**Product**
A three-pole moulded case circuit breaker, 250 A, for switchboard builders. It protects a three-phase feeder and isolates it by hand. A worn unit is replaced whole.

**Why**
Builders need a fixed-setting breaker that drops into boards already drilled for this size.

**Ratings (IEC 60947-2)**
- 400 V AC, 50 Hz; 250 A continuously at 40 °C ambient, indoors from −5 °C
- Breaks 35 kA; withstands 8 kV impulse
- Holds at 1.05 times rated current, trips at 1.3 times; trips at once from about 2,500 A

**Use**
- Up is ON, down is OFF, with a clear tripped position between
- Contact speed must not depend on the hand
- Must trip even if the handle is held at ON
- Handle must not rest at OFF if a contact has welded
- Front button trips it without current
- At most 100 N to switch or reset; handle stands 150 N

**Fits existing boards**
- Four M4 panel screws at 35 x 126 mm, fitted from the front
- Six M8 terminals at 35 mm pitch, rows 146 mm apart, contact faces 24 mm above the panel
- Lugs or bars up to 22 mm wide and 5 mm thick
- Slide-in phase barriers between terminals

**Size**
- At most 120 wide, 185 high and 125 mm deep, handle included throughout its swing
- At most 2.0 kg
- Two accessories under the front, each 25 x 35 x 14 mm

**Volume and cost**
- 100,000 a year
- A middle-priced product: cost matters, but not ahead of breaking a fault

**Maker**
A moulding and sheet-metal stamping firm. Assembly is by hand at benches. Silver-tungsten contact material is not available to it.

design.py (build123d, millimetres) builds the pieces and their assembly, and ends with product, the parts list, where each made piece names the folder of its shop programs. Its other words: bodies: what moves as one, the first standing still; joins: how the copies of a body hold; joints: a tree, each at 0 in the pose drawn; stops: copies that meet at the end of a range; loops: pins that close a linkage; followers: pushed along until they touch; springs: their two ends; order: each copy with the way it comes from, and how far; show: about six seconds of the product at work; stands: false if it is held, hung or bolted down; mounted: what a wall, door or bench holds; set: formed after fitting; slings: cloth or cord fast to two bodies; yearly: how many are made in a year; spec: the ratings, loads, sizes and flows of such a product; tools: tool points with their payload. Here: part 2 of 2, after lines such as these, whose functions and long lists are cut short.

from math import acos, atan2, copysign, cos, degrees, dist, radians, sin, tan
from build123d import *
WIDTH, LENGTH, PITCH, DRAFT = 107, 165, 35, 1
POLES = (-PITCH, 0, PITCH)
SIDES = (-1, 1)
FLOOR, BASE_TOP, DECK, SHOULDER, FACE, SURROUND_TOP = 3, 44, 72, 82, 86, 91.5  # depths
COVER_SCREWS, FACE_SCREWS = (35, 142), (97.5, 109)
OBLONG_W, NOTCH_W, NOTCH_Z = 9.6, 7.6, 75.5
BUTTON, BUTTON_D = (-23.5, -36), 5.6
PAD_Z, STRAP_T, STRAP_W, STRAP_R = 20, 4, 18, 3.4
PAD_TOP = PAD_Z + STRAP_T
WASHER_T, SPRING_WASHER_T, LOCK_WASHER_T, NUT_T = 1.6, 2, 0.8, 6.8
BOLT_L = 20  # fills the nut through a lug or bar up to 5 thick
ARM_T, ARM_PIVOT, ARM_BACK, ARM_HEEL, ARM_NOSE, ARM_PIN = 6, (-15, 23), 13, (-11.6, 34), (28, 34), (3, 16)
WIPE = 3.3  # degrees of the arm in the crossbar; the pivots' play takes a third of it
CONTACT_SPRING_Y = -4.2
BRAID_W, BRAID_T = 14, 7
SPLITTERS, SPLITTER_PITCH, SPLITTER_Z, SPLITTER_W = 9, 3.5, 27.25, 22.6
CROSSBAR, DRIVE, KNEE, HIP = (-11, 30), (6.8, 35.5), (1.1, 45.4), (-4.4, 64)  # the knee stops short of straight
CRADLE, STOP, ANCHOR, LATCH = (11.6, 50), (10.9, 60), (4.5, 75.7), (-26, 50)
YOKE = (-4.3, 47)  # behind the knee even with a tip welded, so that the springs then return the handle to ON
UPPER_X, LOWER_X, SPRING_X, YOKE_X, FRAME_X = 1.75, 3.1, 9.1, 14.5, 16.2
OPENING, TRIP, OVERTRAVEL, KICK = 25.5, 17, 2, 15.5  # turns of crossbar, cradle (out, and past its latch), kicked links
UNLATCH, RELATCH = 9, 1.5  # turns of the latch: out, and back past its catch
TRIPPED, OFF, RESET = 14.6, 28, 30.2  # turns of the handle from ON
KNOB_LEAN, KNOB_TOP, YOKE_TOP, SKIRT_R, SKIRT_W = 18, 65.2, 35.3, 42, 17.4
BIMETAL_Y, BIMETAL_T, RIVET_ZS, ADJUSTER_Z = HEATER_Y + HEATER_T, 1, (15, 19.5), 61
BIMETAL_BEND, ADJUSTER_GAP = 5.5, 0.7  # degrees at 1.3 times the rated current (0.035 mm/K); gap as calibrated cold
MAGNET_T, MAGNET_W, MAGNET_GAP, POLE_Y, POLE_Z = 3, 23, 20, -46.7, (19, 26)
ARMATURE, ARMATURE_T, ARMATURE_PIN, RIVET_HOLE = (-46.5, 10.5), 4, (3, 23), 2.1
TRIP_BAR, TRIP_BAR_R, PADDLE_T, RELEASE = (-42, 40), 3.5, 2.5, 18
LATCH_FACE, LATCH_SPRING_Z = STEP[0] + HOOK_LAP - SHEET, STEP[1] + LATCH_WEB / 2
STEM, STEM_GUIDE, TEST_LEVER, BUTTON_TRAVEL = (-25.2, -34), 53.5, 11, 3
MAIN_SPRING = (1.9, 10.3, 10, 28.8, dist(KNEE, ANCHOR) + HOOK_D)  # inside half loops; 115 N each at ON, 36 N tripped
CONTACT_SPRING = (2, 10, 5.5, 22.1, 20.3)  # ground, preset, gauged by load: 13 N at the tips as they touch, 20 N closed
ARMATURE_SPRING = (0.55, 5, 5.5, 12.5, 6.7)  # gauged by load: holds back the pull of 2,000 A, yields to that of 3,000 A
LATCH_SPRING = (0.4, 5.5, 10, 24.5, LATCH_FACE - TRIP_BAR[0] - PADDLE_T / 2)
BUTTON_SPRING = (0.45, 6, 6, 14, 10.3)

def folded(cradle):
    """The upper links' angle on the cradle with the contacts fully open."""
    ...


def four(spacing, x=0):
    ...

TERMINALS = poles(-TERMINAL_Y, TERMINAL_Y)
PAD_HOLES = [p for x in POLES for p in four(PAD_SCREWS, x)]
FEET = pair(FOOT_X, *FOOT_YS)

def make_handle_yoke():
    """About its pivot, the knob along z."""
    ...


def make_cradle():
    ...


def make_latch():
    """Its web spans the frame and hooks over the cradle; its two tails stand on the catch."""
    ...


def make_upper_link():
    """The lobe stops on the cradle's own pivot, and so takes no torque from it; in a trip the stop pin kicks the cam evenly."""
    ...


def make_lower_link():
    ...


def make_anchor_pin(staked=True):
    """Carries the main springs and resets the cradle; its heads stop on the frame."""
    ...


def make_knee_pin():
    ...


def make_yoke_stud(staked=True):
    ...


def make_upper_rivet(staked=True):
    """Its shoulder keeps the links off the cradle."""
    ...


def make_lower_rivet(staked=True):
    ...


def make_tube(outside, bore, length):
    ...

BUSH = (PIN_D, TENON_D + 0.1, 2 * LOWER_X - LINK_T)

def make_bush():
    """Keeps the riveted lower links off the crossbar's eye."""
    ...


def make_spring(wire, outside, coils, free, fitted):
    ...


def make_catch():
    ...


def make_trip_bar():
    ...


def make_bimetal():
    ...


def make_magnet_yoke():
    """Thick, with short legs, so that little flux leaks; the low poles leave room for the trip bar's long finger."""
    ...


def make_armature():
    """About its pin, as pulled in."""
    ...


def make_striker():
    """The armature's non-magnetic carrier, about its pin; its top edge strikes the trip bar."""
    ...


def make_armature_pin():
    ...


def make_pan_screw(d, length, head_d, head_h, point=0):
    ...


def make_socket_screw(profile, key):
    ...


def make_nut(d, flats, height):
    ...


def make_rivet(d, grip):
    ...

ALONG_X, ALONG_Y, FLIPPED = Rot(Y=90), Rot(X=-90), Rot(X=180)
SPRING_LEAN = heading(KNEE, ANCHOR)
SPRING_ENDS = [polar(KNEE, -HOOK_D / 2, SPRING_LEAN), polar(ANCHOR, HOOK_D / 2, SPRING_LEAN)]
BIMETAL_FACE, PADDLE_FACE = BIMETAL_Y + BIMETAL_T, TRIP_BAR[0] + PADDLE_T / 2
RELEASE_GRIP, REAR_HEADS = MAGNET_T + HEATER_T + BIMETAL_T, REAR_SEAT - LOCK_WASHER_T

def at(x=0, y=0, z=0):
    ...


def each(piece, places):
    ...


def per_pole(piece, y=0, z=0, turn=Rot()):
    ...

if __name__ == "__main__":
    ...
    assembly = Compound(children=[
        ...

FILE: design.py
        *each(make_yoke_stud(), [at(0, *YOKE) * Rot(Y=s * 90) for s in SIDES]),  # Yoke stud
        at(0, *YOKE) * Rot(X=-KNOB_LEAN) * make_handle_yoke(),  # Handle yoke-1
        at(0, *ANCHOR) * ALONG_X * make_anchor_pin(),  # Anchor pin-1
        at() * make_cradle(),  # Cradle-1
        at() * make_latch(),  # Latch-1
        *each(make_upper_link(), [at(s * UPPER_X) for s in SIDES]),  # Upper link
        *each(make_lower_link(), [at(s * LOWER_X) for s in SIDES]),  # Lower link
        at(0, *HIP) * ALONG_X * make_upper_rivet(),  # Upper rivet-1
        at(0, *DRIVE) * ALONG_X * make_lower_rivet(),  # Lower rivet-1
        at(-BUSH[2] / 2, *DRIVE) * ALONG_X * make_bush(),  # Bush-1
        at(0, *KNEE) * ALONG_X * make_knee_pin(),  # Knee pin-1
        *each(make_spring(*MAIN_SPRING),
              [at(s * SPRING_X, *SPRING_ENDS[0]) * Rot(X=SPRING_LEAN - 90) for s in SIDES]),  # Main spring
        at() * make_trip_bar(),  # Trip bar-1
        at() * make_catch(),  # Catch-1
        at(0, PADDLE_FACE, LATCH_SPRING_Z) * ALONG_Y * make_spring(*LATCH_SPRING),  # Latch spring-1
        *per_pole(make_bimetal()),  # Bimetal
        *per_pole(make_magnet_yoke()),  # Magnet yoke
        *per_pole(make_armature(), *ARMATURE, Rot(X=-MAGNET_GAP)),  # Armature
        *per_pole(make_striker(), *ARMATURE, Rot(X=-MAGNET_GAP)),  # Striker
        *per_pole(make_spring(*ARMATURE_SPRING), BIMETAL_FACE, RIVET_ZS[0], ALONG_Y),  # Armature spring
        *per_pole(make_armature_pin(), *ARMATURE, ALONG_X * Pos(Z=-ARMATURE_PIN[1] / 2)),  # Armature pin
        *each(make_rivet(2, RELEASE_GRIP),
              [at(x, BIMETAL_FACE, z) * ALONG_Y for x in POLES for z in RIVET_ZS]),  # Release rivet
        *per_pole(make_socket_screw([(3, -10), (3, 0)], 1.5),
                  PADDLE_FACE - PADDLE_T - ADJUSTER_GAP - 10, ADJUSTER_Z, Rot(X=90)),  # Calibration screw
        *per_pole(make_nut(3, 5.5, 2.4), BIMETAL_Y, ADJUSTER_Z, Rot(X=90)),  # Lock nut
        *each(make_nut(8, 13, NUT_T), [at(*p, PAD_Z - NUT_T) for p in TERMINALS]),  # Terminal nut
        *each(make_tube(16, 8.4, WASHER_T), [at(*p, PAD_TOP) for p in TERMINALS]),  # Washer
        *each(make_tube(14.8, 8.2, SPRING_WASHER_T), [at(*p, PAD_TOP + WASHER_T) for p in TERMINALS]),  # Spring washer
        *each(make_socket_screw([(8, -BOLT_L), (8, 0), (13, 0), (13, 7.2), (11.6, 8)], 6),
              [at(*p, PAD_TOP + WASHER_T + SPRING_WASHER_T) for p in TERMINALS]),  # Terminal bolt
        *each(make_tube(6.2, 3.1, LOCK_WASHER_T), [at(*p, REAR_HEADS) for p in PAD_HOLES + FEET]),  # Lock washer
        *each(make_pan_screw(3, 10, 5.6, 2.4), [at(*p, REAR_HEADS) * FLIPPED for p in PAD_HOLES]),  # Pad screw
        *each(make_pan_screw(3, 30, 5.6, 2.4), [at(*p, REAR_HEADS) * FLIPPED for p in FEET]),  # Frame screw
        *each(make_pan_screw(3.9, 38, 7.4, 3.2, 3.1), [at(*p, DECK) for p in four(COVER_SCREWS)]),  # Cover screw
        *each(make_pan_screw(3.5, 13, 6.6, 2.9, 2.8), [at(*p, NOTCH_Z) for p in four(FACE_SCREWS)]),  # Face screw
    ])


def point(x, y, z):
    """From the breaker's own axes to the room's."""
    return [x, -z, y + LENGTH / 2]


def copies(name, count):
    return [f"{name}-{i + 1}" for i in range(count)]


def hinge(name, on, centre, x=0, **more):
    return {"name": name, "type": "hinge", "on": on, "moves": name, "at": point(x, *centre), "axis": RIGHT, **more}


def put(names, way, travel=60):
    return {"put": [names] if isinstance(names, str) else names, "from": way, "travel": travel}


def chute_parts(n):
    return copies("Splitter plate", SPLITTERS * n)[-SPLITTERS:], copies("Chute cheek", 2 * n)[-2:]


FRONT, BACK, UP, DOWN, LEFT, RIGHT = [0, -1, 0], [0, 1, 0], [0, 0, 1], [0, 0, -1], [-1, 0, 0], [1, 0, 0]
NUMBERED = list(enumerate(POLES, 1))
NS = (1, 2, 3)
ALONG_KNOB = [0, -cos(radians(KNOB_LEAN)), sin(radians(KNOB_LEAN))]
GREY, DARK, ZINC = "#d6d9de plastic", "#34373a plastic", "zinc steel"
BLOWN_OPEN = 19.3  # turn of an arm in the closed crossbar, up to its stop in the main cover
HELD_ASIDE = {"trip bar": -7.7}  # by the tails of the tripped latch
MADE = {
    ("BMC", DARK): ["Base", "Crossbar", "Trip bar"],
    ("BMC", GREY): ["Main cover", "Loop shield"],
    ("PC V0", GREY): ["Face cover"],
    ("PA6-GF30 V0", "#62666f plastic"): ["Handle"],
    ("PA6-GF30 V0", "#d0201a plastic"): ["Button"],
    ("copper ETP", "silver"): ["Line strap", "Load plate"],
    ("copper ETP", "copper"): ["Contact arm"],
    ("silver contact AgNi", "silver"): ["Fixed tip", "Moving tip"],
    ("vulcanised fibre", "#8a3b2e plastic"): ["Vent screen", "End shield", "Chute cheek", "Back sheet"],
    ("steel DC01", ZINC): ["Left frame", "Right frame", "Handle yoke", "Magnet yoke"],
    ("steel DC01", "nickel"): ["Splitter plate", "Armature"],
    ("stainless steel 304", "nickel"): ["Striker"],
    ("stainless steel 304", "steel"): ["Armature pin"],
    ("case-hardening steel 16MnCr5", "blackened steel"): [
        "Cradle", "Latch", "Catch", "Upper link", "Lower link", "Knee pin", "Frame pin", "Latch pin", "Anchor pin", "Sleeve"],
    ("cold-heading steel C10C", ZINC): ["Yoke stud", "Upper rivet", "Lower rivet"],
    ("brass C260", "brass"): ["Heater", "Bush"],
    ("bimetal strip steel", "steel"): ["Bimetal"],  # DIN 1715 TB 20110, which curls 20.8e-6 a kelvin
    ("spring steel", "steel"): [
        "Main spring", "Contact spring", "Armature spring", "Latch spring", "Button spring"],
}
STAKED = ("Frame pin", "Latch pin", "Anchor pin", "Yoke stud", "Upper rivet", "Lower rivet", "Splitter plate", "Handle")
BOUGHT = {
    "Terminal bolt": f"ISO4762 M8x{BOLT_L}", "Terminal nut": "ISO4032 M8", "Washer": "ISO7089 M8",
    "Pad screw": "ISO7045 M3x10", "Frame screw": "ISO7045 M3x30",
    "Cover screw": "TAPPING 3.9x38", "Face screw": "TAPPING 3.5x13",
    "Calibration screw": "ISO4026 M3x10", "Lock nut": "ISO4032 M3", "Arm pin": f"ISO2338 {ARM_PIN[0]}x{ARM_PIN[1]}",
    "Release rivet": f"RIVET 2x{RELEASE_GRIP}",
}

product = {
    "name": "Three-pole moulded case circuit breaker, 250 A",
    "yearly": 100000,
    "pieces": {
        **{name: {"folder": name.lower().replace(" ", "_"), "material": material, "finish": finish, "set": name in STAKED}
           for (material, finish), names in MADE.items() for name in names},
        **{name: {"bought": size, "finish": ZINC} for name, size in BOUGHT.items()},
        "Spring washer": {"bought": "spring washer DIN 127 8", "material": "spring steel", "finish": ZINC},
        "Lock washer": {"bought": "spring washer DIN 127 3", "material": "spring steel", "finish": ZINC},
        "Braid": {"bought": f"flat copper braid {BRAID_W} x {BRAID_T}, three layers of 20 mm2, ends compacted",
                  "material": "copper", "finish": "copper"},
    },
    "bodies": {
        "case": ["Base-1"],
        "handle": ["Handle-1", "Handle yoke-1", "Anchor pin-1"],
        "cradle": ["Cradle-1"],
        "toggle": [*copies("Upper link", 2), "Upper rivet-1", "Knee pin-1"],  # the pin is free in its links
        "lower links": [*copies("Lower link", 2), "Lower rivet-1", "Bush-1"],
        "crossbar": ["Crossbar-1"],
        "latch": ["Latch-1"],
        "trip bar": ["Trip bar-1", "Catch-1"],
        "button": ["Button-1"],
        **{f"arm {n}": [f"Contact arm-{n}", f"Moving tip-{n}", f"Arm pin-{n}"] for n in NS},
        **{f"armature {n}": [f"Armature-{n}", f"Striker-{n}"] for n in NS},
        **{f"bimetal {n}": [f"Bimetal-{n}", f"Calibration screw-{n}", f"Lock nut-{n}"] for n in NS},
    },
    "joins": [
        *[[f"{a}-{n}", f"{b}-{n}", how] for n in NS for a, b, how in (
            ("Fixed tip", "Line strap", "solder"), ("Moving tip", "Contact arm", "solder"),  # silver brazed by torch
            ("Heater", "Load plate", "solder"), ("Braid", "Heater", "weld"), ("Braid", "Contact arm", "weld"),
            ("Armature", "Striker", "weld"), ("Arm pin", "Contact arm", "press"))],  # the welds are resistance welds
        *[[plate, cheek, "stake"] for plates, cheeks in map(chute_parts, NS) for plate in plates for cheek in cheeks],
        *[[pin, f"{side} frame-1", "stake"] for n, side in ((1, "Left"), (2, "Right"))
          for pin in [*copies("Frame pin", 2), "Latch pin-1", f"Yoke stud-{n}"]],
        *[[f"{link} rivet-1", f"{link} link-{n}", "stake"] for link in ("Upper", "Lower") for n in (1, 2)],
        ["Anchor pin-1", "Handle yoke-1", "stake"],
        ["Handle-1", "Handle yoke-1", "stake"],
        ["Back sheet-1", "Base-1", "glue"],
        ["Trip bar-1", "Catch-1", "overmould"],
    ],
    "joints": [
        hinge("handle", "case", YOKE, range=[0, RESET], after={"toggle": folded(0), "cradle": OVERTRAVEL}),
        hinge("cradle", "case", CRADLE, range=[-TRIP, OVERTRAVEL],
              after={"button": BUTTON_TRAVEL, "latch": UNLATCH, "toggle": folded(-TRIP)}),
        hinge("toggle", "cradle", HIP, range=[folded(0), 0], after={"cradle": 0}),
        hinge("lower links", "toggle", KNEE),
        hinge("crossbar", "case", CROSSBAR),
        # any armature or bimetal frees the latch too
        hinge("latch", "case", LATCH, range=[-RELATCH, UNLATCH], holds_by=["Catch-1", "Latch-1"],
              after={"handle": RESET, "toggle": folded(0), "cradle": OVERTRAVEL, "button": BUTTON_TRAVEL}),
        hinge("trip bar", "case", TRIP_BAR, range=[-RELEASE, 0]),
        {"name": "button", "type": "slide", "on": "case", "moves": "button", "at": point(*BUTTON, FACE), "axis": BACK,
         "range": [0, BUTTON_TRAVEL]},
        *[hinge(f"arm {n}", "crossbar", ARM_PIVOT, x, range=[-WIPE, BLOWN_OPEN]) for n, x in NUMBERED],
        *[hinge(f"armature {n}", "case", ARMATURE, x, range=[0, MAGNET_GAP]) for n, x in NUMBERED],
        # riveted to its heater, each bimetal curls over its whole free length
        *[hinge(f"bimetal {n}", "case", (BIMETAL_Y, RIVET_ZS[1]), x, range=[-BIMETAL_BEND, 0],
                flexes=f"Bimetal-{n}", holds_by="load") for n, x in NUMBERED],
    ],
    "loops": [{"between": ["lower links", "crossbar"], "at": point(0, *DRIVE), "axis": RIGHT}],
    "followers": [
        *[{"joint": f"arm {n}", "between": [f"Moving tip-{n}", f"Fixed tip-{n}"], "toward": -1} for n in NS],
        {"joint": "trip bar", "between": ["Trip bar-1", "Button-1", *copies("Striker", 3), *copies("Calibration screw", 3)],
         "toward": 1},
    ],
    "stops": [{"joint": joint, "at": angle, "between": pair} for joint, angle, *pair in (
        ("handle", 0, "Anchor pin-1", "Left frame-1"), ("handle", RESET, "Anchor pin-1", "Left frame-1"),
        ("toggle", 0, "Upper link-1", "Sleeve-1"), ("toggle", folded(0), "Contact arm-2", "Main cover-1"),
        ("cradle", -TRIP, "Cradle-1", "Frame pin-2"),
        ("trip bar", 0, "Catch-1", "Latch-1"), ("trip bar", -RELEASE, "Trip bar-1", "Base-1"),
        ("button", 0, "Button-1", "Face cover-1"), ("button", BUTTON_TRAVEL, "Button-1", "Main cover-1"),
        *[(f"armature {n}", end, f"Armature-{n}", stop)
          for n in NS for end, stop in ((0, "Base-1"), (MAGNET_GAP, f"Magnet yoke-{n}"))])],
    "springs": [{"copy": copy, "from": [a, point(*start)], "to": [b, point(*end)]} for copy, a, start, b, end in (
        *[(f"Main spring-{n}", "toggle", (x, *SPRING_ENDS[0]), "handle", (x, *SPRING_ENDS[1]))
          for n, x in ((1, -SPRING_X), (2, SPRING_X))],
        *[(f"Contact spring-{n}", f"arm {n}", (x, CONTACT_SPRING_Y, ARM_BACK),
           "crossbar", (x, CONTACT_SPRING_Y, ARM_BACK + CONTACT_SPRING[4])) for n, x in NUMBERED],
        *[(f"Armature spring-{n}", "case", (x, BIMETAL_FACE, RIVET_ZS[0]),
           f"armature {n}", (x, BIMETAL_FACE + ARMATURE_SPRING[4], RIVET_ZS[0])) for n, x in NUMBERED],
        ("Latch spring-1", "trip bar", (0, PADDLE_FACE, LATCH_SPRING_Z),
         "latch", (0, PADDLE_FACE + LATCH_SPRING[4], LATCH_SPRING_Z)),
        ("Button spring-1", "case", (*STEM, DECK), "button", (*STEM, DECK + BUTTON_SPRING[4])))],
    "slings": [[f"Braid-{n}", "case", f"arm {n}"] for n in NS],  # limp copper braids that never come taut
    "order": [
        *[{"group": f"line {n}", "steps": [
            put(f"Line strap-{n}", FRONT), put(f"Fixed tip-{n}", FRONT), put(f"Loop shield-{n}", LEFT)]} for n in NS],
        *[{"group": f"clapper {n}", "steps": [put(f"Striker-{n}", FRONT), put(f"Armature-{n}", DOWN)]} for n in NS],
        *[{"group": f"pole {n}", "steps": [
            put(f"Heater-{n}", FRONT), put(f"Load plate-{n}", DOWN), put(f"Braid-{n}", FRONT),
            put(f"Contact arm-{n}", UP), put(f"Moving tip-{n}", BACK), put(f"Arm pin-{n}", RIGHT), put(f"Magnet yoke-{n}", BACK),
            put(f"Bimetal-{n}", FRONT), put([f"Release rivet-{2 * n - 1}", f"Release rivet-{2 * n}"], DOWN),
            put(f"Armature spring-{n}", UP, 5), {"put": [f"@clapper {n}"], "path": [[0, -0.3, 1], [0, -60, 8]]},
            put(f"Armature pin-{n}", RIGHT)]} for n in NS],
        *[{"group": f"chute {n}", "steps": [put(cheeks[0], LEFT), put(plates, RIGHT), put(cheeks[1], RIGHT)]}
          for n, (plates, cheeks) in zip(NS, map(chute_parts, NS))],
        {"group": "yoke", "steps": [put("Handle yoke-1", FRONT), put("Handle-1", ALONG_KNOB), put("Anchor pin-1", LEFT)]},
        {"group": "trip bar", "steps": [put("Catch-1", FRONT), put("Trip bar-1", BACK)]},
        {"group": "toggle", "steps": [
            put("Cradle-1", FRONT), put("Upper rivet-1", LEFT), put("Upper link-1", LEFT), put("Upper link-2", RIGHT),
            put("Knee pin-1", LEFT), put("Lower link-1", LEFT), put("Lower link-2", RIGHT),
            put("@yoke", FRONT), put(copies("Main spring", 2), UP)]},  # hooked on slack, stretched later
        {"group": "right side", "steps": [put("Right frame-1", RIGHT), put("Yoke stud-2", LEFT)]},
        {"group": "mechanism", "steps": [
            put("Left frame-1", LEFT),
            *[put(names, RIGHT) for names in ([*copies("Frame pin", 2), "Yoke stud-1"], "Sleeve-1", "@toggle", "Sleeve-2")],
            put("@trip bar", FRONT), {"put": ["Latch-1"], "path": [[0, -10, 0], [0, 0, -40]]}, put("Latch pin-1", RIGHT),
            {"put": ["@right side"], "path": [[4.2, 0, 0], [0, 60, 0]]}, put("Latch spring-1", FRONT)]},
        {"group": "works", "steps": [
            put("Crossbar-1", FRONT), put("Bush-1", LEFT), put(copies("Contact spring", 3), BACK),
            *[{"put": [f"@pole {n}"], "path": [[0, -2.8, 0], [0, 0, -5], [0, 3, -3], [0, 70, 0]]} for n in NS],
            put("@mechanism", FRONT, 80), put("Lower rivet-1", LEFT)]},
        put("Base-1", FRONT), put(copies("Terminal nut", 6), FRONT), *[put(f"@line {n}", FRONT) for n in NS],
        *[put(f"@chute {n}", FRONT) for n in NS], put("@works", FRONT), put(copies("Lock washer", 16), BACK),
        put(copies("Pad screw", 12) + copies("Frame screw", 4), BACK), put("Back sheet-1", BACK),
        put(copies("Vent screen", 3) + copies("End shield", 3), FRONT),
        put(copies("Calibration screw", 3), DOWN), put(copies("Lock nut", 3), DOWN),
        put("Main cover-1", FRONT, 80),  # with the handle at OFF
        put(copies("Cover screw", 4), FRONT), put("Button spring-1", FRONT), put("Button-1", FRONT),
        {"put": ["Face cover-1"], "path": [[0, -4, 0], [40 * v for v in ALONG_KNOB]]}, put(copies("Face screw", 4), FRONT),
        *[put(copies(name, 6), FRONT, 80) for name in ("Washer", "Spring washer", "Terminal bolt")],
    ],
    "show": [{"move": move, "seconds": seconds} for seconds, move in (
        (0.6, {"button": BUTTON_TRAVEL}),  # test trip
        (0.1, {"latch": UNLATCH}),
        (0.2, {"cradle": -TRIP, "toggle": folded(-TRIP)}),
        (0.2, {"handle": TRIPPED}),
        (0.6, {"button": 0, **HELD_ASIDE}),
        (0.5, {"handle": 22.5, "cradle": -4, "toggle": folded(-4), **HELD_ASIDE}),  # reset
        (0.5, {"handle": RESET, "cradle": OVERTRAVEL, "toggle": folded(0), **HELD_ASIDE}),
        (0.1, {"latch": -RELATCH, **HELD_ASIDE}),
        (0.4, {"handle": OFF, "latch": 0, "cradle": 0, "toggle": folded(0)}),
        (0.8, {"handle": 5}),  # on
        (0.2, {"handle": 0, "cradle": 0, "toggle": 0}))],
    "stands": False,
    "mounted": ["Base-1"],
    "spec": {
        "size": [WIDTH, 110, LENGTH], "grams": 2100, "volts": 400, "amps": 250, "hz": 50, "ka": 35, "bil_kv": 8,
        "watts_lost": 40, "cooling": "natural air", "use": "indoor switchboard", "celsius": [-5, 40],
        "hot": {heater: 105 for heater in copies("Heater", 3)},
        "mates": [[bolt, "stud M8"] for bolt in copies("Terminal bolt", 6)],
        "swap": {"pull": FRONT, "grip": "Main cover-1", "release": "six terminal bolts and four M4 panel screws",
                 "live": False, "tools": True},
        "loads": [{"joint": "handle", "newtons": 150}],
    },
}
